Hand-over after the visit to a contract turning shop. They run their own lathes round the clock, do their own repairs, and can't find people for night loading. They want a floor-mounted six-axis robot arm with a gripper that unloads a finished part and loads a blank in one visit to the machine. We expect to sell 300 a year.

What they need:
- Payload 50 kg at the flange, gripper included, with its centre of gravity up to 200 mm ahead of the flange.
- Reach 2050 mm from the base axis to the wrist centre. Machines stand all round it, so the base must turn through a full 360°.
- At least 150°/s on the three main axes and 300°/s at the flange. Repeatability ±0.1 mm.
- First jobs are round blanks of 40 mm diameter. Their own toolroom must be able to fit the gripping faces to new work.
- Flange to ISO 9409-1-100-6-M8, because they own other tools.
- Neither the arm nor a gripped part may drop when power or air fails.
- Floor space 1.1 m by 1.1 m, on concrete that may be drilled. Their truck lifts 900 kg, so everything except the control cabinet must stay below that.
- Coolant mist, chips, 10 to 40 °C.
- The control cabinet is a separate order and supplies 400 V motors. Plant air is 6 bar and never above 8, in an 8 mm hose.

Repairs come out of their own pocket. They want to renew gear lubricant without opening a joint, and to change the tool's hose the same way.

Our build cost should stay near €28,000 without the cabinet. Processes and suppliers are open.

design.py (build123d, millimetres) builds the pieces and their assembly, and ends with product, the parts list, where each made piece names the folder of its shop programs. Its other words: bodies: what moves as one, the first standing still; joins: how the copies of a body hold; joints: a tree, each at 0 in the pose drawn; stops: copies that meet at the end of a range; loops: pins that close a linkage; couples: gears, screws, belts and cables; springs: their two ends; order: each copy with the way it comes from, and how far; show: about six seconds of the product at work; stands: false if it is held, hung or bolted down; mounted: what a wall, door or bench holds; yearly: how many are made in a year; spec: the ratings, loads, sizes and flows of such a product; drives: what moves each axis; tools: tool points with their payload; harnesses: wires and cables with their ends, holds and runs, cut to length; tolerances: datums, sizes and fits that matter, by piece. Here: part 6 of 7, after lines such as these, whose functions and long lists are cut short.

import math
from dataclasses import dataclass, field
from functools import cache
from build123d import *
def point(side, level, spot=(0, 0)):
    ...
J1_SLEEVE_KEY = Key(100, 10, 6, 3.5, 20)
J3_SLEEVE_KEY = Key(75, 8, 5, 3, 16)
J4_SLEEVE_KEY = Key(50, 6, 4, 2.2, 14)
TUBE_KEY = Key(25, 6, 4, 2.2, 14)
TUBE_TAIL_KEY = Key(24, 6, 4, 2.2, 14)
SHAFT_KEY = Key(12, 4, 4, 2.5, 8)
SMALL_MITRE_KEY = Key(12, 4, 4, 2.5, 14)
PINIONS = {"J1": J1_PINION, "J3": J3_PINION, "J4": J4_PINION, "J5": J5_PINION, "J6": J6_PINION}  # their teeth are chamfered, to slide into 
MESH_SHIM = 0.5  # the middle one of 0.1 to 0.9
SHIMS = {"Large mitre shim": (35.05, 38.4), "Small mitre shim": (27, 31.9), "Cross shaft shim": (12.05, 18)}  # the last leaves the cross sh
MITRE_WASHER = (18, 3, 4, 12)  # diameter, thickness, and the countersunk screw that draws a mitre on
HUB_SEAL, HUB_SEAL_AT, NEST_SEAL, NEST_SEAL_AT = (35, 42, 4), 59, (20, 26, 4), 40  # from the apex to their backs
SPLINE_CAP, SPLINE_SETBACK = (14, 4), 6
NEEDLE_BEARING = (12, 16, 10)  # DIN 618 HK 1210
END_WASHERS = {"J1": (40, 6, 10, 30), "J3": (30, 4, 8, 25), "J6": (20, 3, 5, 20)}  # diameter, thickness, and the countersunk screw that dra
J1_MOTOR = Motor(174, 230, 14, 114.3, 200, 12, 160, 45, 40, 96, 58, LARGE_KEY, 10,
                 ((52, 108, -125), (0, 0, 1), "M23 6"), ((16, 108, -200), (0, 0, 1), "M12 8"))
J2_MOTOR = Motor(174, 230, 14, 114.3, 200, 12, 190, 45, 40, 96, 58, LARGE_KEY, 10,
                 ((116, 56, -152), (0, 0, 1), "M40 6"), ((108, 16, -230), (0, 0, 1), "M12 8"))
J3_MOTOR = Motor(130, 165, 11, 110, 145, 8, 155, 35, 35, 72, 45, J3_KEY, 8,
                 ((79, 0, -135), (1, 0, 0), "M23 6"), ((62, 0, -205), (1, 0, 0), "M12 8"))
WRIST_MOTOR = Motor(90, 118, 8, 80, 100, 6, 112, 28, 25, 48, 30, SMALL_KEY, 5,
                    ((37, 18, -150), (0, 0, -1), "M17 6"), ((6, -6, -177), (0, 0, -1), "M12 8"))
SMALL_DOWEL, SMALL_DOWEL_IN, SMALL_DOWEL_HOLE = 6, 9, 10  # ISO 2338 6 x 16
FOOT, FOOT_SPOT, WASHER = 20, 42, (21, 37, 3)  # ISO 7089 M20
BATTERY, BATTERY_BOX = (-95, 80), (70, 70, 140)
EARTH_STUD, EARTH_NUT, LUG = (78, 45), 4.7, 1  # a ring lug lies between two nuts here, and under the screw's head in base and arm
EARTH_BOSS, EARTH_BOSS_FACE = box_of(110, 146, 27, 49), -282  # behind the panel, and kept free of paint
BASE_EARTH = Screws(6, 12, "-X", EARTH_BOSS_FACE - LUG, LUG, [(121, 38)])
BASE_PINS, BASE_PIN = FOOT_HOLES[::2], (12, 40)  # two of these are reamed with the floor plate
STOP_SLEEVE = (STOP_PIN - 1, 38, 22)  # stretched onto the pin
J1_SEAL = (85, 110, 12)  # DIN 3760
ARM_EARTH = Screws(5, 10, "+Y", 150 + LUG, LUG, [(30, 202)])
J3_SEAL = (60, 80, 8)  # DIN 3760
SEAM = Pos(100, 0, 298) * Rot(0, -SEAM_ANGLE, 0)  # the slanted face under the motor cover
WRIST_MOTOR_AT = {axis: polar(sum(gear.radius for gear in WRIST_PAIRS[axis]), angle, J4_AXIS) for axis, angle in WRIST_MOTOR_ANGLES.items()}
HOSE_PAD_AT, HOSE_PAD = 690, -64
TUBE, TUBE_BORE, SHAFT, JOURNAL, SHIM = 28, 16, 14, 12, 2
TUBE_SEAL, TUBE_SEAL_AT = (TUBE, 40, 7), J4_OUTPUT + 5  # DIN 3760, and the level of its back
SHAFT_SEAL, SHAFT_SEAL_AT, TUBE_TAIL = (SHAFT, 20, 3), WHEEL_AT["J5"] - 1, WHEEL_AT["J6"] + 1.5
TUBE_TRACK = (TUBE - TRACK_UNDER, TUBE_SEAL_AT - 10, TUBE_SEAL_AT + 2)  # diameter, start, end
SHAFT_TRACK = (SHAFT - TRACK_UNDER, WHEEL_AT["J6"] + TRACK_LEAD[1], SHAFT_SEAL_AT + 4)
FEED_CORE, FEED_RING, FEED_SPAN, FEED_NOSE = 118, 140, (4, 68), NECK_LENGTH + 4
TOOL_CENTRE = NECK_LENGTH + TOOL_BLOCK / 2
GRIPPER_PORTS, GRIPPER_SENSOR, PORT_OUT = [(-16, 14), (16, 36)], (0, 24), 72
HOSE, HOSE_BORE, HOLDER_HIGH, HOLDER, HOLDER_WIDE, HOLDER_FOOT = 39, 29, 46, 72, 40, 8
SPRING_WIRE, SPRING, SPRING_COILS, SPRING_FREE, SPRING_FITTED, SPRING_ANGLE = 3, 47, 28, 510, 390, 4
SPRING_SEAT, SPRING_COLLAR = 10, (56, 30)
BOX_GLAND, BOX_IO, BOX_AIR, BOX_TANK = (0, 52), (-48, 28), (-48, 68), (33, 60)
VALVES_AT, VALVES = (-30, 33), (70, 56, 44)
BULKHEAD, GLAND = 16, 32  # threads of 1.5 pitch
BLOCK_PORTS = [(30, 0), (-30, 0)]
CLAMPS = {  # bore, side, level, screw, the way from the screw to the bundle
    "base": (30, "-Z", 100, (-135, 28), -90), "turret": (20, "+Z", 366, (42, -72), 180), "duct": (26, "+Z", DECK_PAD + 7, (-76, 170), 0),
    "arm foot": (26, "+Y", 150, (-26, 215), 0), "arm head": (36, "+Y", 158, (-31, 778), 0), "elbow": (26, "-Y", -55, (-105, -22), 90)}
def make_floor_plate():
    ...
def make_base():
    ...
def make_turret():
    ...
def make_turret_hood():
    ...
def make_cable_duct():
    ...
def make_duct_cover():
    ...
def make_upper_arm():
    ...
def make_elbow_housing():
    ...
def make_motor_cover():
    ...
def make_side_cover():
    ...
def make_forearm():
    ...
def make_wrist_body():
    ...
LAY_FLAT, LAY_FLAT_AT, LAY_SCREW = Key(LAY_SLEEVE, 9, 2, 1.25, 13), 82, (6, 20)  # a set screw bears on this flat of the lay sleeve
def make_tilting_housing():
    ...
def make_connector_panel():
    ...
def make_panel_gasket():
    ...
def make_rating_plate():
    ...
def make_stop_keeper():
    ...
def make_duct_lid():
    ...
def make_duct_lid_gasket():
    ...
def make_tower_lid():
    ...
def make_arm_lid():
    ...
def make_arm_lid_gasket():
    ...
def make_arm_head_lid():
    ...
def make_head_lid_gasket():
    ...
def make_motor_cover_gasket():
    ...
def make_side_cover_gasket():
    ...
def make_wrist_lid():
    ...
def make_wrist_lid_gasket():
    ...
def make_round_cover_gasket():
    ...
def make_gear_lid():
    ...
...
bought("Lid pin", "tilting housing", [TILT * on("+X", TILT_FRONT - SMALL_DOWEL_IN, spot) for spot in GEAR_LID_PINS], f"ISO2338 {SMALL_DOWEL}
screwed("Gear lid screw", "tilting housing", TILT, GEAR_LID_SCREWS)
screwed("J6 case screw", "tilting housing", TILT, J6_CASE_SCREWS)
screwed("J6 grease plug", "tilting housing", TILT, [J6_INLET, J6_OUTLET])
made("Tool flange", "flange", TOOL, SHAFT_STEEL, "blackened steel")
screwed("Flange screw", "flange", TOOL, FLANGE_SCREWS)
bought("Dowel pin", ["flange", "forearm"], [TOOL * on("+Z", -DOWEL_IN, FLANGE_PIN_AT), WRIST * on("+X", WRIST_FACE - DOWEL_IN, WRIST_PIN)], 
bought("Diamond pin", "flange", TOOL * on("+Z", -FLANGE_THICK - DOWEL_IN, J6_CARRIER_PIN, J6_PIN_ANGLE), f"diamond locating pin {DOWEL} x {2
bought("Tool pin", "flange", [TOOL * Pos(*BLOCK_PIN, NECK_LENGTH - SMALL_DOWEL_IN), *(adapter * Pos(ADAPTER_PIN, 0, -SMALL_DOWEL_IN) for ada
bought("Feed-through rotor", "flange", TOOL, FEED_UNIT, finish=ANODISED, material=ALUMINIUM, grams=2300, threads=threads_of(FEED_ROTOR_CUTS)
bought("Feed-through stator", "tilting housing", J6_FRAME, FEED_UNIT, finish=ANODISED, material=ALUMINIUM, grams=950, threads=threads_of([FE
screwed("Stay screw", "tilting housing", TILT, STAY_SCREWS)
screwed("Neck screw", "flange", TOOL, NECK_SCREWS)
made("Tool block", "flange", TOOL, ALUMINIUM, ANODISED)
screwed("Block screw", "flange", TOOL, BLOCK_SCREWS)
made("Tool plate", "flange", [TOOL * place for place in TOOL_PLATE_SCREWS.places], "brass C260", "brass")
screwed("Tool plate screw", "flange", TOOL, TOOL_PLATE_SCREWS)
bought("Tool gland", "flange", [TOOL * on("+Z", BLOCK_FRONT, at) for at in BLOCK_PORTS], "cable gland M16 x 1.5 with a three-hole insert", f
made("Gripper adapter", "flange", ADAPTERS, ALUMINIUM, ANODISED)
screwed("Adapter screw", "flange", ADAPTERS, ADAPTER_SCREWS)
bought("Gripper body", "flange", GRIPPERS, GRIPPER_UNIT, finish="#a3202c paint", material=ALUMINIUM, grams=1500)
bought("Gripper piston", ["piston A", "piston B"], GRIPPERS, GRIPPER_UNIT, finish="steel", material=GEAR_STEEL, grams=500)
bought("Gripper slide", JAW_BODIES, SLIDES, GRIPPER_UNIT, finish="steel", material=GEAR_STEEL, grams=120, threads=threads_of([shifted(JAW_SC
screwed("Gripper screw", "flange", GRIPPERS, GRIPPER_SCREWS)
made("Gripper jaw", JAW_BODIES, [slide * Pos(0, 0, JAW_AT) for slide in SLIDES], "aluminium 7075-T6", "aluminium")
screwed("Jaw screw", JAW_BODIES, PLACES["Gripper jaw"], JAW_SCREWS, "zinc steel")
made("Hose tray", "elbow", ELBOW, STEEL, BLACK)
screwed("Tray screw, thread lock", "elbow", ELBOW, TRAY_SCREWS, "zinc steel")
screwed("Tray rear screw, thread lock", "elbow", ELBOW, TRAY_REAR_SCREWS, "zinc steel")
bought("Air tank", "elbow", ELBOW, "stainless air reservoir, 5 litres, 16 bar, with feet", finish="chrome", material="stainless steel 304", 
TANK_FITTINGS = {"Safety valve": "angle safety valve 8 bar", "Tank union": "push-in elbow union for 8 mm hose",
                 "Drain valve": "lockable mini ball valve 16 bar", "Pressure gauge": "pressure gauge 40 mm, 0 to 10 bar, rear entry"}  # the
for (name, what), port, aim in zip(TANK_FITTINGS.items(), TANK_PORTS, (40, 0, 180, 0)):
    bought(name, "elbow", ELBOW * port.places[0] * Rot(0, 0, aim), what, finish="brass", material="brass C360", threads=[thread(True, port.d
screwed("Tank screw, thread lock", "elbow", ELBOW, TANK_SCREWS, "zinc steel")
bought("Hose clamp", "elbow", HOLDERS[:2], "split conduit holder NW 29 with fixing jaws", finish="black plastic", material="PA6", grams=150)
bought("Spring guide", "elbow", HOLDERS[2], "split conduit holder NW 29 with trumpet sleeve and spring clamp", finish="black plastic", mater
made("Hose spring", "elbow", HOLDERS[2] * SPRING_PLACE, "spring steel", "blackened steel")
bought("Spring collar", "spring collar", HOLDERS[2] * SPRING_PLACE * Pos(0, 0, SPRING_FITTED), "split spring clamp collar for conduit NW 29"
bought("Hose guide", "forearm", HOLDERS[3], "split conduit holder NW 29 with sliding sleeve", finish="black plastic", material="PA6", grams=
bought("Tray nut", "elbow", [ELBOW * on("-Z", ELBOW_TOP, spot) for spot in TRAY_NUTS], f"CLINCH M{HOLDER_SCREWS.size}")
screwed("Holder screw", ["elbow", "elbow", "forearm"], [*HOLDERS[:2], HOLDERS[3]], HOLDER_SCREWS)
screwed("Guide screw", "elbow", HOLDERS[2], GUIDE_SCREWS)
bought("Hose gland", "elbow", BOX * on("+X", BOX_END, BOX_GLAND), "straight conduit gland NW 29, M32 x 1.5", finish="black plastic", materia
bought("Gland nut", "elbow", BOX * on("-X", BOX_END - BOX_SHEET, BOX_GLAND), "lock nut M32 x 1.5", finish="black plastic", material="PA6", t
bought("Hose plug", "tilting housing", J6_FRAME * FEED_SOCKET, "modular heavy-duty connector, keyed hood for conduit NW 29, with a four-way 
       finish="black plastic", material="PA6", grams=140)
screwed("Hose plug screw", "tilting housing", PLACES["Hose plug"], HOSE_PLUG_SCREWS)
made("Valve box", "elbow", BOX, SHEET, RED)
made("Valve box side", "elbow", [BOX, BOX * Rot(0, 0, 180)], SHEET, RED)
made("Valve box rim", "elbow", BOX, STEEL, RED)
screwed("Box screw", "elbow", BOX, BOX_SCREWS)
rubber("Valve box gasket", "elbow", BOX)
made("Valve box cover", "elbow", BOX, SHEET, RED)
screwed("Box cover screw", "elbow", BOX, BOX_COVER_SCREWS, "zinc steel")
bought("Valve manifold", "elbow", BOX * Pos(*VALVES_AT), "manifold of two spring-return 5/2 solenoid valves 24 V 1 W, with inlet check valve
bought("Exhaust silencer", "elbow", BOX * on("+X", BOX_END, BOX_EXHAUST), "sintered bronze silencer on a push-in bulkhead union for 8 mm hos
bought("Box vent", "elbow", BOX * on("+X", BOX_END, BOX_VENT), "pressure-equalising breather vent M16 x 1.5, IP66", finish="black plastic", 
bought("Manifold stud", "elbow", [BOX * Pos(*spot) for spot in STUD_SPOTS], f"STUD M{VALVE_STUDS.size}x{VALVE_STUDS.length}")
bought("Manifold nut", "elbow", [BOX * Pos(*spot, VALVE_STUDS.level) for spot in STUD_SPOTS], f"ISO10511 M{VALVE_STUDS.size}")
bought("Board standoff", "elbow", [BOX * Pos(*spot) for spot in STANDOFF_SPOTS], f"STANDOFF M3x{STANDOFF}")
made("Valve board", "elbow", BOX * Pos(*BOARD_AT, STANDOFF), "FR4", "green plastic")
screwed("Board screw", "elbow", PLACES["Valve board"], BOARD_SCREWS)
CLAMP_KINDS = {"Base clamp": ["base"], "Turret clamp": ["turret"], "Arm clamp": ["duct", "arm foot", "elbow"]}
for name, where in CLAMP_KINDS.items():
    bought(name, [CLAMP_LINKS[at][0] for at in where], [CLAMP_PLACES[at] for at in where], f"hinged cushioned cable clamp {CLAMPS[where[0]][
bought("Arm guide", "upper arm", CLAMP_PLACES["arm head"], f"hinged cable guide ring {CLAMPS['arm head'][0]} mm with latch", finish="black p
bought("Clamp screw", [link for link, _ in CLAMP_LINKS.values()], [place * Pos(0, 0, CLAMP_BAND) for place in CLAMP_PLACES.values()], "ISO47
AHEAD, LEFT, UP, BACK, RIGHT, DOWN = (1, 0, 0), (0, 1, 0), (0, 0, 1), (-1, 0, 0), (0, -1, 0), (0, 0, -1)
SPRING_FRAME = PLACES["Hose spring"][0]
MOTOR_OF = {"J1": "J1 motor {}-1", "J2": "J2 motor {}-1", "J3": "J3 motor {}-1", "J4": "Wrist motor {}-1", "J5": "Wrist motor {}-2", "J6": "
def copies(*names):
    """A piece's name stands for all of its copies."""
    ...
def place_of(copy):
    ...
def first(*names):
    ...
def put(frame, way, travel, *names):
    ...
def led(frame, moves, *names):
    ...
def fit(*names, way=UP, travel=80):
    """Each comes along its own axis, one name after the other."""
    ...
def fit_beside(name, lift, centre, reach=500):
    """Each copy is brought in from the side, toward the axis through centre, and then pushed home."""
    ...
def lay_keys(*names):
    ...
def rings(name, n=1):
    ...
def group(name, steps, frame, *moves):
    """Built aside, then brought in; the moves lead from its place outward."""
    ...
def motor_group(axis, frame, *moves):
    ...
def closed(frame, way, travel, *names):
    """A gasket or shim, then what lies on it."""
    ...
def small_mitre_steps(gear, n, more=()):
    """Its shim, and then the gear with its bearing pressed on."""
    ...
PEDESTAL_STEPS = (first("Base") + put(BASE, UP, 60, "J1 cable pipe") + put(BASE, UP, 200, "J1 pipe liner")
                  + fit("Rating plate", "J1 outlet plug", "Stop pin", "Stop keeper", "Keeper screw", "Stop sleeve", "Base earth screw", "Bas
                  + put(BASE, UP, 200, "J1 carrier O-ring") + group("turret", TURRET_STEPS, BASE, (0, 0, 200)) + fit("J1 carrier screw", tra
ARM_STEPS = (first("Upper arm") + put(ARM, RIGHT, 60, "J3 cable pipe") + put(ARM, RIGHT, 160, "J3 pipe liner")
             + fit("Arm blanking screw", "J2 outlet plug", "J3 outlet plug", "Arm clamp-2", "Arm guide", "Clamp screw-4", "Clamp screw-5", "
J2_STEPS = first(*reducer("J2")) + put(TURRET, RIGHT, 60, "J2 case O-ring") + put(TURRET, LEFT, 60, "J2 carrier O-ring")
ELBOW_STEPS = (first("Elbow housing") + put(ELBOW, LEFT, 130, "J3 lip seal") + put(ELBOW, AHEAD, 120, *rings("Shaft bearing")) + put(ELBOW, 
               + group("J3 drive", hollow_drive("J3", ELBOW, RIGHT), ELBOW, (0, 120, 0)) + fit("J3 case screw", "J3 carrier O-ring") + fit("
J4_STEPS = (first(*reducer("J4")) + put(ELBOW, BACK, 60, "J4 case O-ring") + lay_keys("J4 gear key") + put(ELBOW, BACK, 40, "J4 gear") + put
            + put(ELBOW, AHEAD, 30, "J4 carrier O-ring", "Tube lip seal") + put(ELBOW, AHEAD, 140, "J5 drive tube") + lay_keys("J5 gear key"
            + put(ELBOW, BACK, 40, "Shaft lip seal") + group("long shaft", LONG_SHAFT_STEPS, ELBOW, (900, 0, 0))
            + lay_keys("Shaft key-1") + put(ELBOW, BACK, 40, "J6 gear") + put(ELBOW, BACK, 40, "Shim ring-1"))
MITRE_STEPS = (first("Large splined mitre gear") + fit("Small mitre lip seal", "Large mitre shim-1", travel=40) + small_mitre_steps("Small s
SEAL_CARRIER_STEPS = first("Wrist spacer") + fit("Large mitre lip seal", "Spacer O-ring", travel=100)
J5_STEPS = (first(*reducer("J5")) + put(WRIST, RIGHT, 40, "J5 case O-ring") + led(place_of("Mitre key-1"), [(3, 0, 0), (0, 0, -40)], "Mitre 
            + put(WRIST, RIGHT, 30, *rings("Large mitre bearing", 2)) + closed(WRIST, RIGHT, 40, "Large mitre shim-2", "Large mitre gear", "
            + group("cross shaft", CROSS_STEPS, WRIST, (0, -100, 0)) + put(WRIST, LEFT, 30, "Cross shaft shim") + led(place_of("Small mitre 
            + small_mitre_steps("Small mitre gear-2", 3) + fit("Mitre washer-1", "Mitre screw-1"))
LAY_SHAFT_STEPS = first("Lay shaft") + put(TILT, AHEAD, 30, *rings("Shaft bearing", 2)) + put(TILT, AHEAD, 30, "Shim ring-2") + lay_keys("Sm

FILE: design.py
LAY_STEPS = first("Lay sleeve") + group("lay shaft", LAY_SHAFT_STEPS, TILT, (90, 0, 0)) + small_mitre_steps("Small mitre gear-3", 4) + fit("Mitre washer-2", "Mitre screw-2")
# The diamond pin and the lay gear are pressed home on the anvil, before the J6 reducer is closed.
J6_INPUT_STEPS = first("J6 reducer input") + lay_keys("Shaft key-3") + put(TILT, BACK, 30, "Lay gear-2")
J6_STEPS = (first("J6 reducer carrier") + fit("Diamond pin") + put(TILT, BACK, 60, "J6 reducer case") + put(TILT, BACK, 30, "J6 case O-ring")
            + group("J6 input shaft", J6_INPUT_STEPS, TILT, (-60, 0, 0)))
TILT_STEPS = first("Tilting housing") + fit("J5 case pin", travel=100) + group("J5 drive", J5_STEPS, TILT, (0, 140, 0)) + fit("J5 case screw", "J5 carrier O-ring", travel=120)
HEAD_STEPS = (group("lay cartridge", LAY_STEPS, TILT, (100, 0, 0)) + fit("Lay sleeve screw", "Idler pin", "Lid pin") + group("idler", first("Idler gear") + put(TILT, AHEAD, 20, *rings("Shaft bearing", 3)), TILT, (30, 0, 0))
              + put(TILT, AHEAD, 30, "Gear lid") + fit("Gear lid screw") + group("J6 drive", J6_STEPS, TILT, (40, 0, 0)) + fit("J6 case screw", "J6 grease plug", "Tool flange", "Flange screw"))
WRIST_STEPS = (first("Wrist body") + fit("Mitre grease plug", "Wrist buffer") + put(WRIST, BACK, 130, *rings("Large mitre bearing"))
               + group("seal carrier", SEAL_CARRIER_STEPS, WRIST, (-130, 0, 0)) + fit("Spacer screw") + group("mitres", MITRE_STEPS, WRIST, (43.5, 0, 0), (0, -100, 0))
               + group("tilting head", TILT_STEPS, WRIST, (0, 140, 0)) + fit("J5 carrier screw", travel=130) + HEAD_STEPS
               + put(WRIST, LEFT, 30, "Round cover gasket") + put(WRIST, LEFT, 30, "Round cover") + fit("Round cover screw", "Wrist grease plug")
               + put(WRIST, RIGHT, 30, "Wrist lid gasket") + put(WRIST, RIGHT, 30, "Wrist lid") + fit("Wrist lid screw"))
PANEL_STEPS = (first("Connector panel") + [step for n in (1, 2) for step in put(BASE, BACK, 40, f"Panel socket-{n}", f"Supply plug-{n}")] + fit("Battery box", travel=150)
               + fit("Socket screw", "Battery box screw", "Signal socket-1", "Air union-1", "Lock nut-1", "Lock nut-2", "Earth stud", "Earth nut"))
BOX_STEPS = (first("Valve box") + fit("Valve box side", way=LEFT) + fit("Valve box rim") + fit("Manifold stud", way=DOWN, travel=20)
             + fit("Signal socket-3", "Air union-3", "Air union-4", "Exhaust silencer", "Box vent", "Hose gland", travel=30)
             + [step for name, hand in (*((f"Lock nut-{n}", -1) for n in (3, 4, 5, 6)), ("Lock nut-7", 1), ("Gland nut", -1)) for step in led(BOX, [(30 * hand, 0, 0), (0, 0, 110)], name)]
             + fit("Board standoff", "Valve board", "Board screw", "Valve manifold", "Manifold nut", travel=110))
TRAY_STEPS = first("Hose tray") + fit("Tray nut") + put(ELBOW, DOWN, 30, "Air tank") + fit("Tank screw, thread lock", *TANK_FITTINGS, "Hose clamp", *copies("Holder screw")[:4])
GRIPPER_STEPS = [step for n, gripper in enumerate(GRIPPERS) for step in put(gripper, UP, 40, f"Gripper body-{n + 1}", f"Gripper piston-{n + 1}", *copies("Gripper slide")[3 * n:3 * n + 3])]

ORDER = [
    *first("Floor plate"), *fit("Levelling screw"), *group("pedestal", PEDESTAL_STEPS, BASE, (0, 0, 60)), *fit_beside("Base washer", 10, BASE), *fit_beside("Base screw", 60, BASE), *fit("Base pin"),
    *fit(*copies("J1 grease plug")[:3], "Turret clamp", "Clamp screw-2", travel=400), *motor_group("J1", TURRET, (0, 0, 200)), *fit("J1 motor screw", travel=400),
    *group("J2 drive", J2_STEPS, TURRET, (0, 100, 0)), *fit("J2 case screw", "J2 grease plug"), *motor_group("J2", TURRET, (0, -100, 0)), *fit("J2 motor screw", "J2 draw bolt", travel=400),
    *group("upper arm", ARM_STEPS, ARM, (0, 100, 0)), *fit("J2 carrier screw", travel=200),
    *group("elbow", ELBOW_STEPS, ELBOW, (0, -160, 0)), *fit("J3 carrier screw", travel=120), *motor_group("J3", ELBOW, (0, -220, 0)), *fit("J3 motor screw", travel=240),
    *fit("Gearbox grease plug"), *group("J4 drive", J4_STEPS, ELBOW, (120, 0, 0)), *fit("J4 case screw"),
    *put(FORE, AHEAD, 800, "Forearm"), *fit_beside("Forearm screw", 80, FORE, 200), *fit("Dowel pin-2"), *group("wrist", WRIST_STEPS, FORE, (180, 0, 0)), *fit_beside("Wrist screw", 35, FORE, 200),
    *(step for axis in ("J6", "J5", "J4") for step in motor_group(axis, ELBOW, (-PINIONS[axis].length - 28, 0, 0), (0, 0, 260))), *fit("Wrist motor screw", travel=340),
    *led(TURRET, [(0, 0, 2), (-400, 0, 0)], "Cable duct"), *put(TURRET, LEFT, 90, "J2 liner"), *fit("Duct screw", "J1 grease plug-4", "Arm clamp-1", "Clamp screw-3"), *fit("J2 buffer-1", "Signal socket-2", "Air union-2", travel=30),
    *put(BASE, BACK, 40, "Panel gasket"), *group("panel", PANEL_STEPS, BASE, (-150, 0, 0)), *fit("Panel screw"),
    *put(TURRET, UP, 400, "Turret hood"), *closed(TURRET, LEFT, 40, "Arm lid gasket", "Arm lid", "Head lid gasket", "Arm head lid"), *put(TURRET, LEFT, 40, "Duct cover", "Tower lid"),
    *(step for name in ("Duct lid gasket", "Duct lid") for step in led(TURRET, [(0, 0, 2), (-300, 0, 0)], name)),
    *fit("Hood screw", travel=320), *fit("Hood blanking screw", "Duct cover screw", "Duct lid screw", "Tower lid screw", "Arm lid screw", "Head lid screw", travel=30),
    *closed(ELBOW * SEAM, UP, 250, "Motor cover gasket", "Motor cover"), *closed(ELBOW, RIGHT, 100, "Side cover gasket", "Side cover"), *fit("Motor cover screw", "Side cover screw", travel=30),
    *fit("Dowel pin-1"), *put(TOOL, UP, 100, "Feed-through rotor", "Feed-through stator"),
    *fit("Neck screw", "Stay screw", "Tool pin-1", "Tool block", "Block screw", "Tool gland", "Tool pin-2", "Tool pin-3", "Gripper adapter", "Adapter screw", travel=150), *GRIPPER_STEPS,
    *fit("Gripper screw", "Gripper jaw", "Jaw screw", "Tool plate", "Tool plate screw"), *fit("Hose plug", "Hose plug screw", travel=20),
    *group("valve box", BOX_STEPS, BOX, (0, 0, 100)), *fit("Box screw", travel=120),
    *group("tray", TRAY_STEPS, ELBOW, (0, 0, 200)), *fit("Tray screw, thread lock", "Tray rear screw, thread lock", "Spring guide", "Guide screw", "Hose spring", "Spring collar", "Hose guide", *copies("Holder screw")[4:]),
    *fit("Valve box gasket", "Valve box cover", "Box cover screw", travel=120)]


# The controller stands in a cabinet of its own, with the mains breaker, the six fused amplifiers, the brake outputs and the two-channel stop circuit.
# Rail                Source                Current                        Load and cable
# motors, 400 V AC    one amplifier each    J1 14, J2 20, J3 8, J4-6 4 A   U V W PE from the power socket to each motor's plug; peaks are three times that
# brakes, 24 V DC     brake outputs         J1 J2 1.2, J3 0.9, J4-6 0.5 A  two wires in each motor's plug
# encoders, 5 V DC    encoder inputs        0.3 A each                     a screened cable each from the signal socket
# back-up, 6 V DC     battery box, fused    under 10 mA                    a pair of cores in each encoder's cable, so that the counts outlast unplugging
# tool, 24 V DC       I/O card, fused 2 A   0.3 A                          a screened cable to the valve board, which switches two valves and reads three switches
def end(copy, by, frame, at, out, **words):
    return {"on": copy, "by": by, "at": xyz(frame, *at), "out": toward(frame, *out), **words}


def bulkhead_end(copy, inside):
    return end(copy, "M12 8" if "socket" in copy else "fitting", place_of(copy), (0, 0, -BULKHEAD_IN if inside else BULKHEAD_OUT), DOWN if inside else UP)


def hold(copy, at, along):
    return {"by": copy, "at": xyz(place_of(copy), *at), "along": toward(place_of(copy), *along)}


def way(frame, *points):
    return [xyz(frame, *at) for at in points]


def hose(d, start, finish):
    return {"kind": f"PU hose {d}x{d * 5 / 8:g}", "d": d, "from": start, "to": finish}


TOOL_NETS = {"+24V_IN": "brown", "GND": "blue", "OPEN_A": "white", "OPEN_B": "green", "SENSE_A": "yellow", "SENSE_B": "grey", "AIR_OK": "pink"}
ENCODER_NETS = {"5V": "red 0.25 mm2", "0V": "black 0.25 mm2", "DATA+": "white", "DATA-": "brown"}
BATTERY_NETS = {"BATTERY+": "pink", "BATTERY-": "grey"}
MOTOR_WIRES = {"J1": ("4 mm2", 14, 1.2), "J2": ("AWG8", 20, 1.2), "J3": ("AWG14", 8, 0.9), **dict.fromkeys(WRIST_MOTOR_AT, ("AWG18", 4, 0.5))}  # size, amps, the brake's amps


def tool_cable(start, finish):
    return {"kind": "7x0.25 screened robot cable", "from": start, "to": finish, "cores": [[net, str(pin), str(pin), colour, 0.3] for pin, (net, colour) in enumerate(TOOL_NETS.items(), 1)]}


ARM_ENDS = {
    "power": end("Panel socket-1", "heavy-duty", SOCKETS[0], (0, 0, -SOCKET_IN), DOWN, row=toward(BASE, *UP), amps=25, mm2=10, keyed="coding pins"),
    "signal": end("Panel socket-2", "heavy-duty", SOCKETS[1], (0, 0, -SOCKET_IN), DOWN, row=toward(BASE, *UP), amps=10, keyed="coding pins"),
    "battery": end("Battery box-1", "Micro-Fit 2x6", place_of("Battery box-1"), (0, 0, 10 - BATTERY_BOX[2]), DOWN, row=toward(BASE, *UP)),
    "earth": end("Earth stud-1", "ring M5", place_of("Earth nut-1"), (0, 0, EARTH_NUT), LEFT, row=toward(BASE, *AHEAD)),
    "base earth": end("Base earth screw-1", "ring M6", BASE, point("X", EARTH_BOSS_FACE, BASE_EARTH.spots[0]), RIGHT, row=toward(BASE, *BACK)),
    "arm earth": end("Arm earth screw-1", "ring M5", ARM, point("Y", ARM_EARTH.level - LUG, ARM_EARTH.spots[0]), UP, row=toward(ARM, *LEFT)),
    "base io": bulkhead_end("Signal socket-1", True), "base air": bulkhead_end("Air union-1", True),
    "elbow io": bulkhead_end("Signal socket-2", True), "elbow air": bulkhead_end("Air union-2", True)}
# Each earth wire has a terminal of its own, and is as thick as the thickest phase that passes its piece. Turret and elbow are earthed through their motors.
ARM_WIRES = [["PE", f"power.{pin}", f"{where}.1", f"{size} flex green-yellow"] for pin, (where, size) in enumerate((("base earth", "AWG8"), ("earth", "AWG8"), ("arm earth", "2.5 mm2")), 37)]
ARM_CABLES = [tool_cable("base io", "elbow io"), hose(8, "base air", "elbow air")]
for n, (axis, (gauge, amps, brake_amps)) in enumerate(MOTOR_WIRES.items()):
    motor = MOTORS.get(axis, MOTORS["Wrist"])[0]
    for role, member, (mouth, out, plug) in (("motor", "stator", motor.power), ("encoder", "encoder", motor.signal)):
        copy = MOTOR_OF[axis].format(member)
        ARM_ENDS[f"{axis} {role}"] = end(copy, plug, place_of(copy), mouth, out, keyed="by the length of its branch and its label")
    leads = [(phase, f"{gauge} flex 600 V {colour}", amps) for phase, colour in zip("UVW", ("red", "white", "black"))]
    leads += [("PE", f"{gauge} flex 600 V green-yellow", 0), ("BRAKE+", "AWG20 flex 600 V orange", brake_amps), ("BRAKE-", "AWG20 flex 600 V blue", brake_amps)]
    ARM_WIRES += [[f"{axis}_{net}", f"power.{6 * n + pin}", f"{axis} motor.{pin}", size, load] for pin, (net, size, load) in enumerate(leads, 1)]
    ARM_WIRES += [[f"{axis}_{net}", f"battery.{2 * n + pin}", f"signal.{6 * n + 4 + pin}", f"AWG26 flex {colour}", 0.01] for pin, (net, colour) in enumerate(BATTERY_NETS.items(), 1)]
    ARM_CABLES.append({"kind": "6x0.14 screened robot cable", "from": "signal", "to": f"{axis} encoder",
                       "cores": [[f"{axis}_{net}", str(6 * n + pin), str(pin), colour, 0.3] for pin, (net, colour) in enumerate((ENCODER_NETS | BATTERY_NETS).items(), 1)]})
ARM_HOLDS = {at: hold(f"{name}-{k}", point("Y", 0, clamp_centre(CLAMPS[at][0])), LEFT) for name, where in CLAMP_KINDS.items() for k, at in enumerate(where, 1)}
# Both J1 bundles lie in an open loop in the base, greased and free to roll, so that no run twists by more than 180 degrees a metre
ARM_RUNS = [
    ["power", 165, "base"], ["signal", 165, "base"], ["base io", 210, "base"], ["base air", 245, "base"], ["earth", 262, "base"], ["base earth", 245, "base"], ["battery", 140, "base"],
    {"cover": "braid", "via": ["base", 1000, *way(BASE, (-80, -20, 70), (-50, -90, 50), (-25, -170, 35), (45, -205, 28), (108, -165, 25), (145, -95, 25), (130, -40, 28), (70, -18, 48), (15, -16, 95), (0, -16, 170)),
                               *way(TURRET, (8, -8, 335)), "turret"]},
    ["turret", 100, "J1 motor"], ["turret", 195, "J1 encoder"], ["turret", 155, "J2 motor"], ["turret", 230, "J2 encoder"],
    {"cover": "braid", "via": ["base", 1090, *way(BASE, (-60, 45, 60), (10, 125, 35), (115, 105, 25), (145, 40, 25), (75, 18, 45), (4, 14, 125), (0, 14, 170)), *way(TURRET, (-14, -4, 330), (-22, 35, 378), (-46, 95, 378)), "duct"]},
    {"cover": "braid", "via": ["duct", 625, *way(TURRET, (-45, 245, 376), (5, 288, 412), (85, 290, 495), (135, 280, 550), (150, 235, 565)), *way(ARM, (0, 170, 25), (0, 165, 110)), "arm foot"]},
    ["arm foot", 90, *way(ARM, (14, 162, 252)), "arm earth"],
    {"cover": "braid", "via": ["arm foot", 975, *way(ARM, (0, 178, 480)), *way(CLAMP_PLACES["arm head"], point("Y", 0, clamp_centre(CLAMPS["arm head"][0]))),
                               *way(J3_FRAME, (0, 176, -14), (0, 120, 4), (0, 0, 0)), *way(ELBOW, (-10, -50, 2), (-50, -78, 3)), "elbow"]},
    ["elbow", 200, *way(ELBOW, (-150, -105, 0), (-100, -135, 0)), "J3 motor"],
    ["elbow", 345, *way(ELBOW, (-178, -140, 0), (-110, -205, 0)), "J3 encoder"],
    {"cover": "ties", "via": ["elbow", 300, *way(ELBOW, (-160, -40, 70), (-160, -15, 190)), "J4 motor"]},
    ["elbow", 330, *way(ELBOW, (-175, -45, 70), (-172, -8, 200)), "J4 encoder"],
    {"cover": "ties", "via": ["elbow", 265, *way(ELBOW, (-165, -100, 70), (-160, -105, 160)), "J5 motor"]},
    ["elbow", 300, *way(ELBOW, (-188, -75, 70), (-185, -72, 170)), "J5 encoder"],
    ["elbow", 160, *way(ELBOW, (-155, -88, 55)), "J6 motor"],
    ["elbow", 225, *way(ELBOW, (-185, -62, 65)), "J6 encoder"],
    ["elbow", 430, *way(ELBOW, (-175, -100, 55), (-120, -130, 125), (40, -128, 142)), "elbow io"],
    ["elbow", 430, *way(ELBOW, (-165, -110, 45), (-110, -130, 92), (40, -127, 108)), "elbow air"]]

VALVE_FRAME = place_of("Valve manifold-1")
PACK_ENDS = {"board": {"board": "Valve board-1", "ref": "J3", "fitted_in_place": True},
             "tool": end("Feed-through stator-1", "heavy-duty", place_of("Hose plug-1"), (0, 0, GLAND_LONG), UP, drawn="Hose plug-1")}  # modular: six contacts and four air couplings
PACK_HOLDS = {"gland": hold("Hose gland-1", (0, 0, 27), UP), "clamp 1": hold("Hose clamp-1", (0, 0, HOLDER_HIGH), AHEAD), "clamp 2": hold("Hose clamp-2", (0, 0, HOLDER_HIGH), AHEAD),
              "collar": hold("Spring collar-1", (0, 0, SPRING_SEAT), DOWN)}
LOOP_LEVEL = TRAY_TOP + HOLDER_HIGH
PACK_RUNS = [
    ["board", 205, *way(BOX, (10, -15, 55), (70, 0, 52)), "gland"],
    {"cover": f"conduit {HOSE_BORE}", "via": [
        "gland", 325, *way(ELBOW, (205, -212, 216), (250, -212, 282), (215, -212, 346)), "clamp 1", 73, "clamp 2", 670,
        *way(ELBOW, *((*at, LOOP_LEVEL) for at in ((-57, -200), (-190, -172), (-320, -125), (-385, -60), (-358, 5)))), "collar", 1560, *way(SPRING_FRAME, (0, 0, SPRING_FITTED / 2), (0, 0, 0)),
        *way(ELBOW, (225, 25, 335), (320, 88, 255), (440, 95, 175)), *way(FORE, (590, 25, -105), (HOSE_PAD_AT, 0, HOSE_PAD - HOLDER_HIGH), (800, -45, -105), (930, -130, -70)), "tool"]}]
PACK_CABLES, STATION_HARNESSES = [], []


def switch_cable(station, start, finish, pins_before):
    nets = (("+24V", "brown"), ("GND", "blue"), (f"SENSE_{station}", "black"))
    return {"kind": "3x0.14 robot cable", "d": 3, "from": start, "to": finish,
            "cores": [[net, *(str(before + pin) for before in pins_before), colour, 0.02] for pin, (net, colour) in enumerate(nets, 1)]}


for n, (station, gripper) in enumerate(zip("AB", GRIPPERS)):
    body, outlet, fork, switch, side = f"Gripper body-{n + 1}", f"outlet {station}", f"fork {station}", f"switch {station}", BLOCK_PORTS[n][0]
    ends, holds, runs, cables = {}, {}, [], []
    holds[fork] = {"at": xyz(TOOL, 0.8 * side, 0, TOOL_CENTRE), "along": toward(TOOL, *UP), "body": "flange"}
    holds[outlet] = {**hold(f"Tool gland-{n + 1}", (0, 0, 9), UP), "after": "Tool gland-1"}
    ends[f"rotor {station}"] = end("Feed-through rotor-1", "lead", TOOL, (side / 2, 0, FEED_NOSE), UP)
    ends[switch] = end(body, "M5 3", gripper, (PORT_OUT, *GRIPPER_SENSOR), AHEAD, fitted_in_place=True, after="Jaw screw-12")
    runs += [[f"rotor {station}", 58, fork, 70, outlet], [outlet, 135, switch]]
    PACK_CABLES.append(switch_cable(station, "board", "tool", (3 * n, 3 * n)))
    cables.append(switch_cable(station, f"rotor {station}", switch, (0, 0)))
    for k, (action, port) in enumerate(zip(("open", "close"), GRIPPER_PORTS)):
        valve, rotor, cylinder = (f"{where} {station} {action}" for where in ("valve", "rotor", "gripper"))
        PACK_ENDS[valve] = end("Valve manifold-1", "fitting", VALVE_FRAME, (VALVES[0] / 2, 26 * n + 9 * k - 17.5, 35), AHEAD)
        ends[rotor] = end("Feed-through rotor-1", "fitting", TOOL, (side / 2, 18 * k - 9, FEED_NOSE), UP)
        ends[cylinder] = end(body, "fitting", gripper, (PORT_OUT, *port), AHEAD, after="Jaw screw-12")
        PACK_RUNS.append([valve, 136 + 8 * n + 3 * k, "gland"])
        runs += [[rotor, 59, fork], [outlet, 95 + 25 * k, cylinder]]
        PACK_CABLES.append(hose(4, valve, "tool"))
        cables.append(hose(4, rotor, cylinder))
    STATION_HARNESSES.append({"name": f"Station {station}", "after": "Stay screw-1", "ends": ends, "holds": holds, "runs": runs, "cables": cables})


def single(name, after, start, finish, *points, **contents):
    return {"name": name, "after": after, "ends": {"a": start, "b": finish}, "runs": [["a", *points, "b"]], **contents}


HARNESSES = [
    {"name": "Arm", "after": "Air union-2", "ends": ARM_ENDS, "holds": ARM_HOLDS, "runs": ARM_RUNS, "wires": ARM_WIRES, "cables": ARM_CABLES},
    {"name": "Hose pack", "after": "Holder screw-6", "ends": PACK_ENDS, "holds": PACK_HOLDS, "runs": PACK_RUNS, "cables": PACK_CABLES}, *STATION_HARNESSES,
    single("Signal link", "Box screw-1", bulkhead_end("Signal socket-2", False), bulkhead_end("Signal socket-3", False), 210, cables=[tool_cable("a", "b")]),
    single("Air link", "Box screw-1", bulkhead_end("Air union-2", False), bulkhead_end("Air union-3", False), 205, cables=[hose(8, "a", "b")]),
    single("Tank hose", "Holder screw-6", bulkhead_end("Air union-4", False), end("Tank union-1", "fitting", place_of("Tank union-1"), (30, 0, 9), AHEAD), 175, cables=[hose(8, "a", "b")]),
    single("Box signals", "Box screw-1", bulkhead_end("Signal socket-3", True), {"board": "Valve board-1", "ref": "J1"}, 115,
           wires=[[net, f"a.{pin}", f"b.{pin}", f"AWG24 {colour}", 0.3] for pin, (net, colour) in enumerate(TOOL_NETS.items(), 1)]),
    single("Valve leads", "Box screw-1", end("Valve manifold-1", "lead", VALVE_FRAME, (-20, -13, VALVES[2]), UP), {"board": "Valve board-1", "ref": "J2"}, 70,
           wires=[[net, f"a.{pin}", f"b.{pin}", f"AWG24 {colour}", 0.1] for pin, (net, colour) in enumerate((("+24V", "red"), ("COIL_A", "white"), ("COIL_B", "green"), ("AIR_OK", "pink")), 1)]),
    single("Box air", "Box screw-1", bulkhead_end("Air union-3", True), end("Valve manifold-1", "fitting", VALVE_FRAME, (26, -VALVES[1] / 2, 18), RIGHT), 140, cables=[hose(8, "a", "b")]),
    single("Box exhaust", "Box screw-1", bulkhead_end("Exhaust silencer-1", True), end("Valve manifold-1", "fitting", VALVE_FRAME, (VALVES[0] / 2, 18, 17), AHEAD), 87, cables=[hose(8, "a", "b")]),
    single("Box tank air", "Box screw-1", bulkhead_end("Air union-4", True), end("Valve manifold-1", "fitting", VALVE_FRAME, (-6, 0, BOX_TANK[1]), BACK), 53, cables=[hose(8, "a", "b")])]

if __name__ == "__main__":
    assembly = Compound(children=[
        *[place * make_floor_plate() for place in PLACES["Floor plate"]],  # Floor plate
        *[place * make_set_screw(20, 30) for place in PLACES["Levelling screw"]],  # Levelling screw
        *[place * make_base() for place in PLACES["Base"]],  # Base
        *[place * make_ring(*WASHER) for place in PLACES["Base washer"]],  # Base washer
        *[place * make_screw(20, 50) for place in PLACES["Base screw"]],  # Base screw
        *[place * make_ring(0, *BASE_PIN) for place in PLACES["Base pin"]],  # Base pin
        *[place * make_rating_plate() for place in PLACES["Rating plate"]],  # Rating plate
        *[place * make_panel_gasket() for place in PLACES["Panel gasket"]],  # Panel gasket
        *[place * make_connector_panel() for place in PLACES["Connector panel"]],  # Connector panel
        *[place * make_screw(6, 12) for place in PLACES["Panel screw"]],  # Panel screw
        *[place * make_panel_socket() for place in PLACES["Panel socket"]],  # Panel socket
        *[place * make_supply_plug() for place in PLACES["Supply plug"]],  # Supply plug
        *[place * make_screw(4, 8) for place in PLACES["Socket screw"]],  # Socket screw
        *[place * make_battery_box() for place in PLACES["Battery box"]],  # Battery box
        *[place * make_screw(4, 8) for place in PLACES["Battery box screw"]],  # Battery box screw
        *[place * make_screw(5, 16) for place in PLACES["Earth stud"]],  # Earth stud
        *[place * make_nut(5, 8, EARTH_NUT) for place in PLACES["Earth nut"]],  # Earth nut
        *[place * make_screw(6, 12) for place in PLACES["Base earth screw"]],  # Base earth screw
        *[place * make_stop_pin() for place in PLACES["Stop pin"]],  # Stop pin
        *[place * make_ring(*STOP_SLEEVE) for place in PLACES["Stop sleeve"]],  # Stop sleeve
        *[place * make_stop_keeper() for place in PLACES["Stop keeper"]],  # Stop keeper
        *[place * make_screw(12, 45) for place in PLACES["Keeper screw"]],  # Keeper screw
        *[place * make_bulkhead(0) for place in PLACES["Signal socket"]],  # Signal socket
        *[place * make_bulkhead(6) for place in PLACES["Air union"]],  # Air union
        *[place * make_nut(BULKHEAD, 20, 4) for place in PLACES["Lock nut"]],  # Lock nut
        *[place * make_reducer_part("J1 reducer case") for place in PLACES["J1 reducer case"]],  # J1 reducer case
        *[place * make_o_ring(SEAL_BORES["J1 case"]) for place in PLACES["J1 case O-ring"]],  # J1 case O-ring
        *[place * make_reducer_part("J1 reducer carrier") for place in PLACES["J1 reducer carrier"]],  # J1 reducer carrier
        *[place * make_o_ring(SEAL_BORES["J1 carrier"]) for place in PLACES["J1 carrier O-ring"]],  # J1 carrier O-ring
        *[place * make_reducer_part("J1 reducer input") for place in PLACES["J1 reducer input"]],  # J1 reducer input
        *[place * make_reducer_part("J2 reducer case") for place in PLACES["J2 reducer case"]],  # J2 reducer case
        *[place * make_o_ring(SEAL_BORES["J2 case"]) for place in PLACES["J2 case O-ring"]],  # J2 case O-ring
        *[place * make_reducer_part("J2 reducer carrier") for place in PLACES["J2 reducer carrier"]],  # J2 reducer carrier
        *[place * make_o_ring(SEAL_BORES["J2 carrier"]) for place in PLACES["J2 carrier O-ring"]],  # J2 carrier O-ring
        *[place * make_reducer_part("J2 reducer input") for place in PLACES["J2 reducer input"]],  # J2 reducer input
        *[place * make_reducer_part("J3 reducer case") for place in PLACES["J3 reducer case"]],  # J3 reducer case
        *[place * make_o_ring(SEAL_BORES["J3 case"]) for place in PLACES["J3 case O-ring"]],  # J3 case O-ring
        *[place * make_reducer_part("J3 reducer carrier") for place in PLACES["J3 reducer carrier"]],  # J3 reducer carrier
        *[place * make_o_ring(SEAL_BORES["J3 carrier"]) for place in PLACES["J3 carrier O-ring"]],  # J3 carrier O-ring
        *[place * make_reducer_part("J3 reducer input") for place in PLACES["J3 reducer input"]],  # J3 reducer input
        *[place * make_reducer_part("J4 reducer case") for place in PLACES["J4 reducer case"]],  # J4 reducer case
        *[place * make_o_ring(SEAL_BORES["J4 case"]) for place in PLACES["J4 case O-ring"]],  # J4 case O-ring
        *[place * make_reducer_part("J4 reducer carrier") for place in PLACES["J4 reducer carrier"]],  # J4 reducer carrier
        *[place * make_o_ring(SEAL_BORES["J4 carrier"]) for place in PLACES["J4 carrier O-ring"]],  # J4 carrier O-ring
        *[place * make_reducer_part("J4 reducer input") for place in PLACES["J4 reducer input"]],  # J4 reducer input
        *[place * make_reducer_part("J5 reducer case") for place in PLACES["J5 reducer case"]],  # J5 reducer case
        *[place * make_o_ring(SEAL_BORES["J5 case"]) for place in PLACES["J5 case O-ring"]],  # J5 case O-ring
        *[place * make_reducer_part("J5 reducer carrier") for place in PLACES["J5 reducer carrier"]],  # J5 reducer carrier
        *[place * make_o_ring(SEAL_BORES["J5 carrier"]) for place in PLACES["J5 carrier O-ring"]],  # J5 carrier O-ring
        *[place * make_reducer_part("J5 reducer input") for place in PLACES["J5 reducer input"]],  # J5 reducer input
        *[place * make_reducer_part("J6 reducer case") for place in PLACES["J6 reducer case"]],  # J6 reducer case
        *[place * make_o_ring(SEAL_BORES["J6 case"]) for place in PLACES["J6 case O-ring"]],  # J6 case O-ring
        *[place * make_reducer_part("J6 reducer carrier") for place in PLACES["J6 reducer carrier"]],  # J6 reducer carrier
        *[place * make_reducer_part("J6 reducer input") for place in PLACES["J6 reducer input"]],  # J6 reducer input
        *[place * make_motor_stator(J1_MOTOR) for place in PLACES["J1 motor stator"]],  # J1 motor stator
        *[place * make_motor_rotor(J1_MOTOR) for place in PLACES["J1 motor rotor"]],  # J1 motor rotor
        *[place * make_motor_brake(J1_MOTOR) for place in PLACES["J1 motor brake"]],  # J1 motor brake
        *[place * make_motor_encoder(J1_MOTOR) for place in PLACES["J1 motor encoder"]],  # J1 motor encoder
        *[place * make_key(J1_MOTOR.key) for place in PLACES["J1 motor key"]],  # J1 motor key
        *[place * make_o_ring(SEAL_BORES["J1 motor"]) for place in PLACES["J1 motor O-ring"]],  # J1 motor O-ring
        *[place * make_motor_stator(J2_MOTOR) for place in PLACES["J2 motor stator"]],  # J2 motor stator
        *[place * make_motor_rotor(J2_MOTOR) for place in PLACES["J2 motor rotor"]],  # J2 motor rotor
        *[place * make_motor_brake(J2_MOTOR) for place in PLACES["J2 motor brake"]],  # J2 motor brake
        *[place * make_motor_encoder(J2_MOTOR) for place in PLACES["J2 motor encoder"]],  # J2 motor encoder
        *[place * make_key(J2_MOTOR.key) for place in PLACES["J2 motor key"]],  # J2 motor key
        *[place * make_o_ring(SEAL_BORES["J2 motor"]) for place in PLACES["J2 motor O-ring"]],  # J2 motor O-ring
        *[place * make_motor_stator(J3_MOTOR) for place in PLACES["J3 motor stator"]],  # J3 motor stator
        *[place * make_motor_rotor(J3_MOTOR) for place in PLACES["J3 motor rotor"]],  # J3 motor rotor
        *[place * make_motor_brake(J3_MOTOR) for place in PLACES["J3 motor brake"]],  # J3 motor brake
        *[place * make_motor_encoder(J3_MOTOR) for place in PLACES["J3 motor encoder"]],  # J3 motor encoder
        *[place * make_key(J3_MOTOR.key) for place in PLACES["J3 motor key"]],  # J3 motor key
        *[place * make_o_ring(SEAL_BORES["J3 motor"]) for place in PLACES["J3 motor O-ring"]],  # J3 motor O-ring
        *[place * make_motor_stator(WRIST_MOTOR) for place in PLACES["Wrist motor stator"]],  # Wrist motor stator
        *[place * make_motor_rotor(WRIST_MOTOR) for place in PLACES["Wrist motor rotor"]],  # Wrist motor rotor
        *[place * make_motor_brake(WRIST_MOTOR) for place in PLACES["Wrist motor brake"]],  # Wrist motor brake
        *[place * make_motor_encoder(WRIST_MOTOR) for place in PLACES["Wrist motor encoder"]],  # Wrist motor encoder
        *[place * make_key(WRIST_MOTOR.key) for place in PLACES["Wrist motor key"]],  # Wrist motor key
        *[place * make_o_ring(SEAL_BORES["Wrist motor"]) for place in PLACES["Wrist motor O-ring"]],  # Wrist motor O-ring
        *[place * make_j1_pinion() for place in PLACES["J1 pinion"]],  # J1 pinion
        *[place * make_j3_pinion() for place in PLACES["J3 pinion"]],  # J3 pinion
        *[place * make_j4_pinion() for place in PLACES["J4 pinion"]],  # J4 pinion
        *[place * make_j5_pinion() for place in PLACES["J5 pinion"]],  # J5 pinion
        *[place * make_j6_pinion() for place in PLACES["J6 pinion"]],  # J6 pinion
        *[place * make_end_washer(*END_WASHERS["J1"][:3]) for place in PLACES["J1 pinion washer"]],  # J1 pinion washer
        *[place * make_countersunk_screw(10, 30) for place in PLACES["J1 pinion screw"]],  # J1 pinion screw
        *[place * make_end_washer(*END_WASHERS["J3"][:3]) for place in PLACES["J3 pinion washer"]],  # J3 pinion washer
        *[place * make_countersunk_screw(8, 25) for place in PLACES["J3 pinion screw"]],  # J3 pinion screw
        *[place * make_end_washer(*END_WASHERS["J6"][:3]) for place in PLACES["J6 pinion washer"]],  # J6 pinion washer
        *[place * make_countersunk_screw(5, 20) for place in PLACES["J6 pinion screw"]],  # J6 pinion screw
        *[place * make_pinion_journal() for place in PLACES["Pinion journal"]],  # Pinion journal
        *[place * make_ring(*NEEDLE_BEARING) for place in PLACES["Pinion bearing"]],  # Pinion bearing
        *[place * make_screw(5, 65) for place in PLACES["J4 pinion screw"]],  # J4 pinion screw
        *[place * make_screw(5, 45) for place in PLACES["J5 pinion screw"]],  # J5 pinion screw
        *[place * make_j1_cable_pipe() for place in PLACES["J1 cable pipe"]],  # J1 cable pipe
        *[place * make_j1_pipe_liner() for place in PLACES["J1 pipe liner"]],  # J1 pipe liner
        *[place * make_screw(16, 50) for place in PLACES["J1 carrier screw"]],  # J1 carrier screw
        *[place * make_screw(12, 45) for place in PLACES["J1 case screw"]],  # J1 case screw
        *[place * make_j1_centre_gear() for place in PLACES["J1 centre gear"]],  # J1 centre gear
        *[place * make_j1_gear_spacer() for place in PLACES["J1 gear spacer"]],  # J1 gear spacer
        *[place * make_key(J1_SLEEVE_KEY) for place in PLACES["J1 gear key"]],  # J1 gear key
        *[place * make_bearing_ring("6820", "inner") for place in PLACES["J1 gear bearing inner ring"]],  # J1 gear bearing inner ring
        *[place * make_bearing_ring("6820", "outer") for place in PLACES["J1 gear bearing outer ring"]],  # J1 gear bearing outer ring
        *[place * make_lip_seal(*J1_SEAL) for place in PLACES["J1 lip seal"]],  # J1 lip seal
        *[place * make_turret() for place in PLACES["Turret"]],  # Turret
        *[place * make_screw(12, 30) for place in PLACES["J1 motor screw"]],  # J1 motor screw
        *[place * make_screw(8, 10) for place in PLACES["J1 grease plug"]],  # J1 grease plug
        *[place * make_turret_hood() for place in PLACES["Turret hood"]],  # Turret hood
        *[place * make_screw(8, 25) for place in PLACES["Hood screw"]],  # Hood screw
        *[place * make_set_screw(8, 8) for place in PLACES["Hood blanking screw"]],  # Hood blanking screw
        *[place * make_cable_duct() for place in PLACES["Cable duct"]],  # Cable duct
        *[place * make_j2_liner() for place in PLACES["J2 liner"]],  # J2 liner
        *[place * make_screw(8, 20) for place in PLACES["Duct screw"]],  # Duct screw
        *[place * make_duct_cover() for place in PLACES["Duct cover"]],  # Duct cover
        *[place * make_screw(6, 20) for place in PLACES["Duct cover screw"]],  # Duct cover screw
        *[place * make_duct_lid_gasket() for place in PLACES["Duct lid gasket"]],  # Duct lid gasket
        *[place * make_duct_lid() for place in PLACES["Duct lid"]],  # Duct lid
        *[place * make_screw(6, 12) for place in PLACES["Duct lid screw"]],  # Duct lid screw
        *[place * make_tower_lid() for place in PLACES["Tower lid"]],  # Tower lid
        *[place * make_screw(6, 12) for place in PLACES["Tower lid screw"]],  # Tower lid screw
        *[place * make_buffer() for place in PLACES["J2 buffer"]],  # J2 buffer
        *[place * make_screw(12, 45) for place in PLACES["J2 case screw"]],  # J2 case screw
        *[place * make_screw(12, 30) for place in PLACES["J2 motor screw"]],  # J2 motor screw
        *[place * make_screw(10, 90) for place in PLACES["J2 draw bolt"]],  # J2 draw bolt
        *[place * make_screw(8, 10) for place in PLACES["J2 grease plug"]],  # J2 grease plug
        *[place * make_upper_arm() for place in PLACES["Upper arm"]],  # Upper arm
        *[place * make_screw(16, 50) for place in PLACES["J2 carrier screw"]],  # J2 carrier screw
        *[place * make_screw(5, 10) for place in PLACES["Arm earth screw"]],  # Arm earth screw
        *[place * make_set_screw(8, 8) for place in PLACES["Arm blanking screw"]],  # Arm blanking screw
        *[place * make_arm_lid_gasket() for place in PLACES["Arm lid gasket"]],  # Arm lid gasket
        *[place * make_arm_lid() for place in PLACES["Arm lid"]],  # Arm lid
        *[place * make_screw(6, 12) for place in PLACES["Arm lid screw"]],  # Arm lid screw
        *[place * make_head_lid_gasket() for place in PLACES["Head lid gasket"]],  # Head lid gasket
        *[place * make_arm_head_lid() for place in PLACES["Arm head lid"]],  # Arm head lid
        *[place * make_screw(6, 12) for place in PLACES["Head lid screw"]],  # Head lid screw
        *[place * make_j3_cable_pipe() for place in PLACES["J3 cable pipe"]],  # J3 cable pipe
        *[place * make_j3_pipe_liner() for place in PLACES["J3 pipe liner"]],  # J3 pipe liner
        *[place * make_screw(12, 40) for place in PLACES["J3 carrier screw"]],  # J3 carrier screw
        *[place * make_screw(10, 45) for place in PLACES["J3 case screw"]],  # J3 case screw
        *[place * make_j3_centre_gear() for place in PLACES["J3 centre gear"]],  # J3 centre gear
        *[place * make_j3_gear_spacer() for place in PLACES["J3 gear spacer"]],  # J3 gear spacer
        *[place * make_key(J3_SLEEVE_KEY) for place in PLACES["J3 gear key"]],  # J3 gear key
        *[place * make_bearing_ring("6815", "inner") for place in PLACES["J3 gear bearing inner ring"]],  # J3 gear bearing inner ring
        *[place * make_bearing_ring("6815", "outer") for place in PLACES["J3 gear bearing outer ring"]],  # J3 gear bearing outer ring
        *[place * make_lip_seal(*J3_SEAL) for place in PLACES["J3 lip seal"]],  # J3 lip seal
        *[place * make_elbow_housing() for place in PLACES["Elbow housing"]],  # Elbow housing
        *[place * make_screw(8, 25) for place in PLACES["J3 motor screw"]],  # J3 motor screw
        *[place * make_screw(8, 10) for place in PLACES["J3 grease plug"]],  # J3 grease plug
        *[place * make_set_screw(12, 12) for place in PLACES["J1 outlet plug"]],  # J1 outlet plug
        *[place * make_set_screw(12, 12) for place in PLACES["J2 outlet plug"]],  # J2 outlet plug
        *[place * make_set_screw(8, 8) for place in PLACES["J3 outlet plug"]],  # J3 outlet plug
        *[place * make_set_screw(8, 8) for place in PLACES["J3 inlet plug"]],  # J3 inlet plug
        *[place * make_motor_cover_gasket() for place in PLACES["Motor cover gasket"]],  # Motor cover gasket
        *[place * make_motor_cover() for place in PLACES["Motor cover"]],  # Motor cover
        *[place * make_screw(6, 20) for place in PLACES["Motor cover screw"]],  # Motor cover screw
        *[place * make_side_cover_gasket() for place in PLACES["Side cover gasket"]],  # Side cover gasket

        *[place * make_side_cover() for place in PLACES["Side cover"]],  # Side cover
        *[place * make_screw(6, 20) for place in PLACES["Side cover screw"]],  # Side cover screw
        *[place * make_stop_pad() for place in PLACES["Stop pad"]],  # Stop pad
        *[place * make_screw(6, 20) for place in PLACES["Wrist motor screw"]],  # Wrist motor screw
        *[place * make_screw(8, 10) for place in PLACES["Gearbox grease plug"]],  # Gearbox grease plug
        *[place * make_screw(6, 40) for place in PLACES["J4 case screw"]],  # J4 case screw
        *[place * make_j4_gear() for place in PLACES["J4 gear"]],  # J4 gear
        *[place * make_key(J4_SLEEVE_KEY) for place in PLACES["J4 gear key"]],  # J4 gear key
        *[place * make_j5_gear() for place in PLACES["J5 gear"]],  # J5 gear
        *[place * make_j5_drive_tube() for place in PLACES["J5 drive tube"]],  # J5 drive tube
        *[place * make_key(TUBE_TAIL_KEY) for place in PLACES["J5 gear key"]],  # J5 gear key
        *[place * make_bearing_ring("6805", "inner") for place in PLACES["Tube bearing inner ring"]],  # Tube bearing inner ring
        *[place * make_bearing_ring("6805", "outer") for place in PLACES["Tube bearing outer ring"]],  # Tube bearing outer ring
        *[place * make_j6_gear() for place in PLACES["J6 gear"]],  # J6 gear
        *[place * make_j6_drive_shaft() for place in PLACES["J6 drive shaft"]],  # J6 drive shaft
        *[place * make_steady_bush() for place in PLACES["Steady bush"]],  # Steady bush
        *[place * make_lip_seal(TUBE_TRACK[0], *TUBE_SEAL[1:]) for place in PLACES["Tube lip seal"]],  # Tube lip seal
        *[place * make_slim_seal(SHAFT_TRACK[0], *SHAFT_SEAL[1:]) for place in PLACES["Shaft lip seal"]],  # Shaft lip seal
        *[place * make_forearm() for place in PLACES["Forearm"]],  # Forearm
        *[place * make_screw(8, 55) for place in PLACES["Forearm screw"]],  # Forearm screw
        *[place * make_wrist_body() for place in PLACES["Wrist body"]],  # Wrist body
        *[place * make_wrist_spacer() for place in PLACES["Wrist spacer"]],  # Wrist spacer
        *[place * make_screw(4, 14) for place in PLACES["Spacer screw"]],  # Spacer screw
        *[place * make_o_ring(SEAL_BORES["Spacer"]) for place in PLACES["Spacer O-ring"]],  # Spacer O-ring
        *[place * make_screw(8, 30) for place in PLACES["Wrist screw"]],  # Wrist screw
        *[place * make_screw(8, 10) for place in PLACES["Mitre grease plug"]],  # Mitre grease plug
        *[place * make_wrist_buffer() for place in PLACES["Wrist buffer"]],  # Wrist buffer
        *[place * make_wrist_lid_gasket() for place in PLACES["Wrist lid gasket"]],  # Wrist lid gasket
        *[place * make_wrist_lid() for place in PLACES["Wrist lid"]],  # Wrist lid
        *[place * make_screw(5, 12) for place in PLACES["Wrist lid screw"]],  # Wrist lid screw
        *[place * make_large_splined_mitre_gear() for place in PLACES["Large splined mitre gear"]],  # Large splined mitre gear
        *[place * make_large_mitre_gear() for place in PLACES["Large mitre gear"]],  # Large mitre gear
        *[place * make_small_splined_mitre_gear() for place in PLACES["Small splined mitre gear"]],  # Small splined mitre gear
        *[place * make_small_mitre_gear() for place in PLACES["Small mitre gear"]],  # Small mitre gear
        *[place * make_key(TUBE_KEY) for place in PLACES["Mitre key"]],  # Mitre key
        *[place * make_key(SMALL_MITRE_KEY) for place in PLACES["Small mitre key"]],  # Small mitre key
        *[place * make_key(SHAFT_KEY) for place in PLACES["Shaft key"]],  # Shaft key
        *[place * make_bearing_ring("6807", "inner") for place in PLACES["Large mitre bearing inner ring"]],  # Large mitre bearing inner ring
        *[place * make_bearing_ring("6807", "outer") for place in PLACES["Large mitre bearing outer ring"]],  # Large mitre bearing outer ring
        *[place * make_bearing_ring("6804", "inner") for place in PLACES["Small mitre bearing inner ring"]],  # Small mitre bearing inner ring
        *[place * make_bearing_ring("6804", "outer") for place in PLACES["Small mitre bearing outer ring"]],  # Small mitre bearing outer ring
        *[place * make_ring(*SHIMS["Large mitre shim"], MESH_SHIM) for place in PLACES["Large mitre shim"]],  # Large mitre shim
        *[place * make_ring(*SHIMS["Small mitre shim"], MESH_SHIM) for place in PLACES["Small mitre shim"]],  # Small mitre shim
        *[place * make_ring(*SHIMS["Cross shaft shim"], MESH_SHIM) for place in PLACES["Cross shaft shim"]],  # Cross shaft shim
        *[place * make_slim_seal(*HUB_SEAL) for place in PLACES["Large mitre lip seal"]],  # Large mitre lip seal
        *[place * make_slim_seal(*NEST_SEAL) for place in PLACES["Small mitre lip seal"]],  # Small mitre lip seal
        *[place * make_core_plug(*SPLINE_CAP) for place in PLACES["Spline cap"]],  # Spline cap
        *[place * make_end_washer(*MITRE_WASHER[:3]) for place in PLACES["Mitre washer"]],  # Mitre washer
        *[place * make_countersunk_screw(*MITRE_WASHER[2:]) for place in PLACES["Mitre screw"]],  # Mitre screw
        *[place * make_bearing_ring("6001", "inner") for place in PLACES["Shaft bearing inner ring"]],  # Shaft bearing inner ring
        *[place * make_bearing_ring("6001", "outer") for place in PLACES["Shaft bearing outer ring"]],  # Shaft bearing outer ring
        *[place * make_ring(JOURNAL + 0.1, 17, SHIM) for place in PLACES["Shim ring"]],  # Shim ring
        *[place * make_cross_shaft() for place in PLACES["Cross shaft"]],  # Cross shaft
        *[place * make_screw(8, 40) for place in PLACES["J5 carrier screw"]],  # J5 carrier screw
        *[place * make_tilting_housing() for place in PLACES["Tilting housing"]],  # Tilting housing
        *[place * make_ring(0, SMALL_DOWEL, 16) for place in PLACES["J5 case pin"]],  # J5 case pin
        *[place * make_screw(5, 25) for place in PLACES["J5 case screw"]],  # J5 case screw
        *[place * make_round_cover_gasket() for place in PLACES["Round cover gasket"]],  # Round cover gasket
        *[place * make_round_cover() for place in PLACES["Round cover"]],  # Round cover
        *[place * make_screw(5, 16) for place in PLACES["Round cover screw"]],  # Round cover screw
        *[place * make_screw(8, 10) for place in PLACES["Wrist grease plug"]],  # Wrist grease plug
        *[place * make_lay_sleeve() for place in PLACES["Lay sleeve"]],  # Lay sleeve
        *[place * make_set_screw(*LAY_SCREW) for place in PLACES["Lay sleeve screw"]],  # Lay sleeve screw
        *[place * make_lay_shaft() for place in PLACES["Lay shaft"]],  # Lay shaft
        *[place * make_lay_gear() for place in PLACES["Lay gear"]],  # Lay gear
        *[place * make_idler_pin() for place in PLACES["Idler pin"]],  # Idler pin
        *[place * make_idler_gear() for place in PLACES["Idler gear"]],  # Idler gear
        *[place * make_gear_lid() for place in PLACES["Gear lid"]],  # Gear lid
        *[place * make_ring(0, SMALL_DOWEL, 16) for place in PLACES["Lid pin"]],  # Lid pin
        *[place * make_screw(6, 20) for place in PLACES["Gear lid screw"]],  # Gear lid screw
        *[place * make_screw(6, 50) for place in PLACES["J6 case screw"]],  # J6 case screw
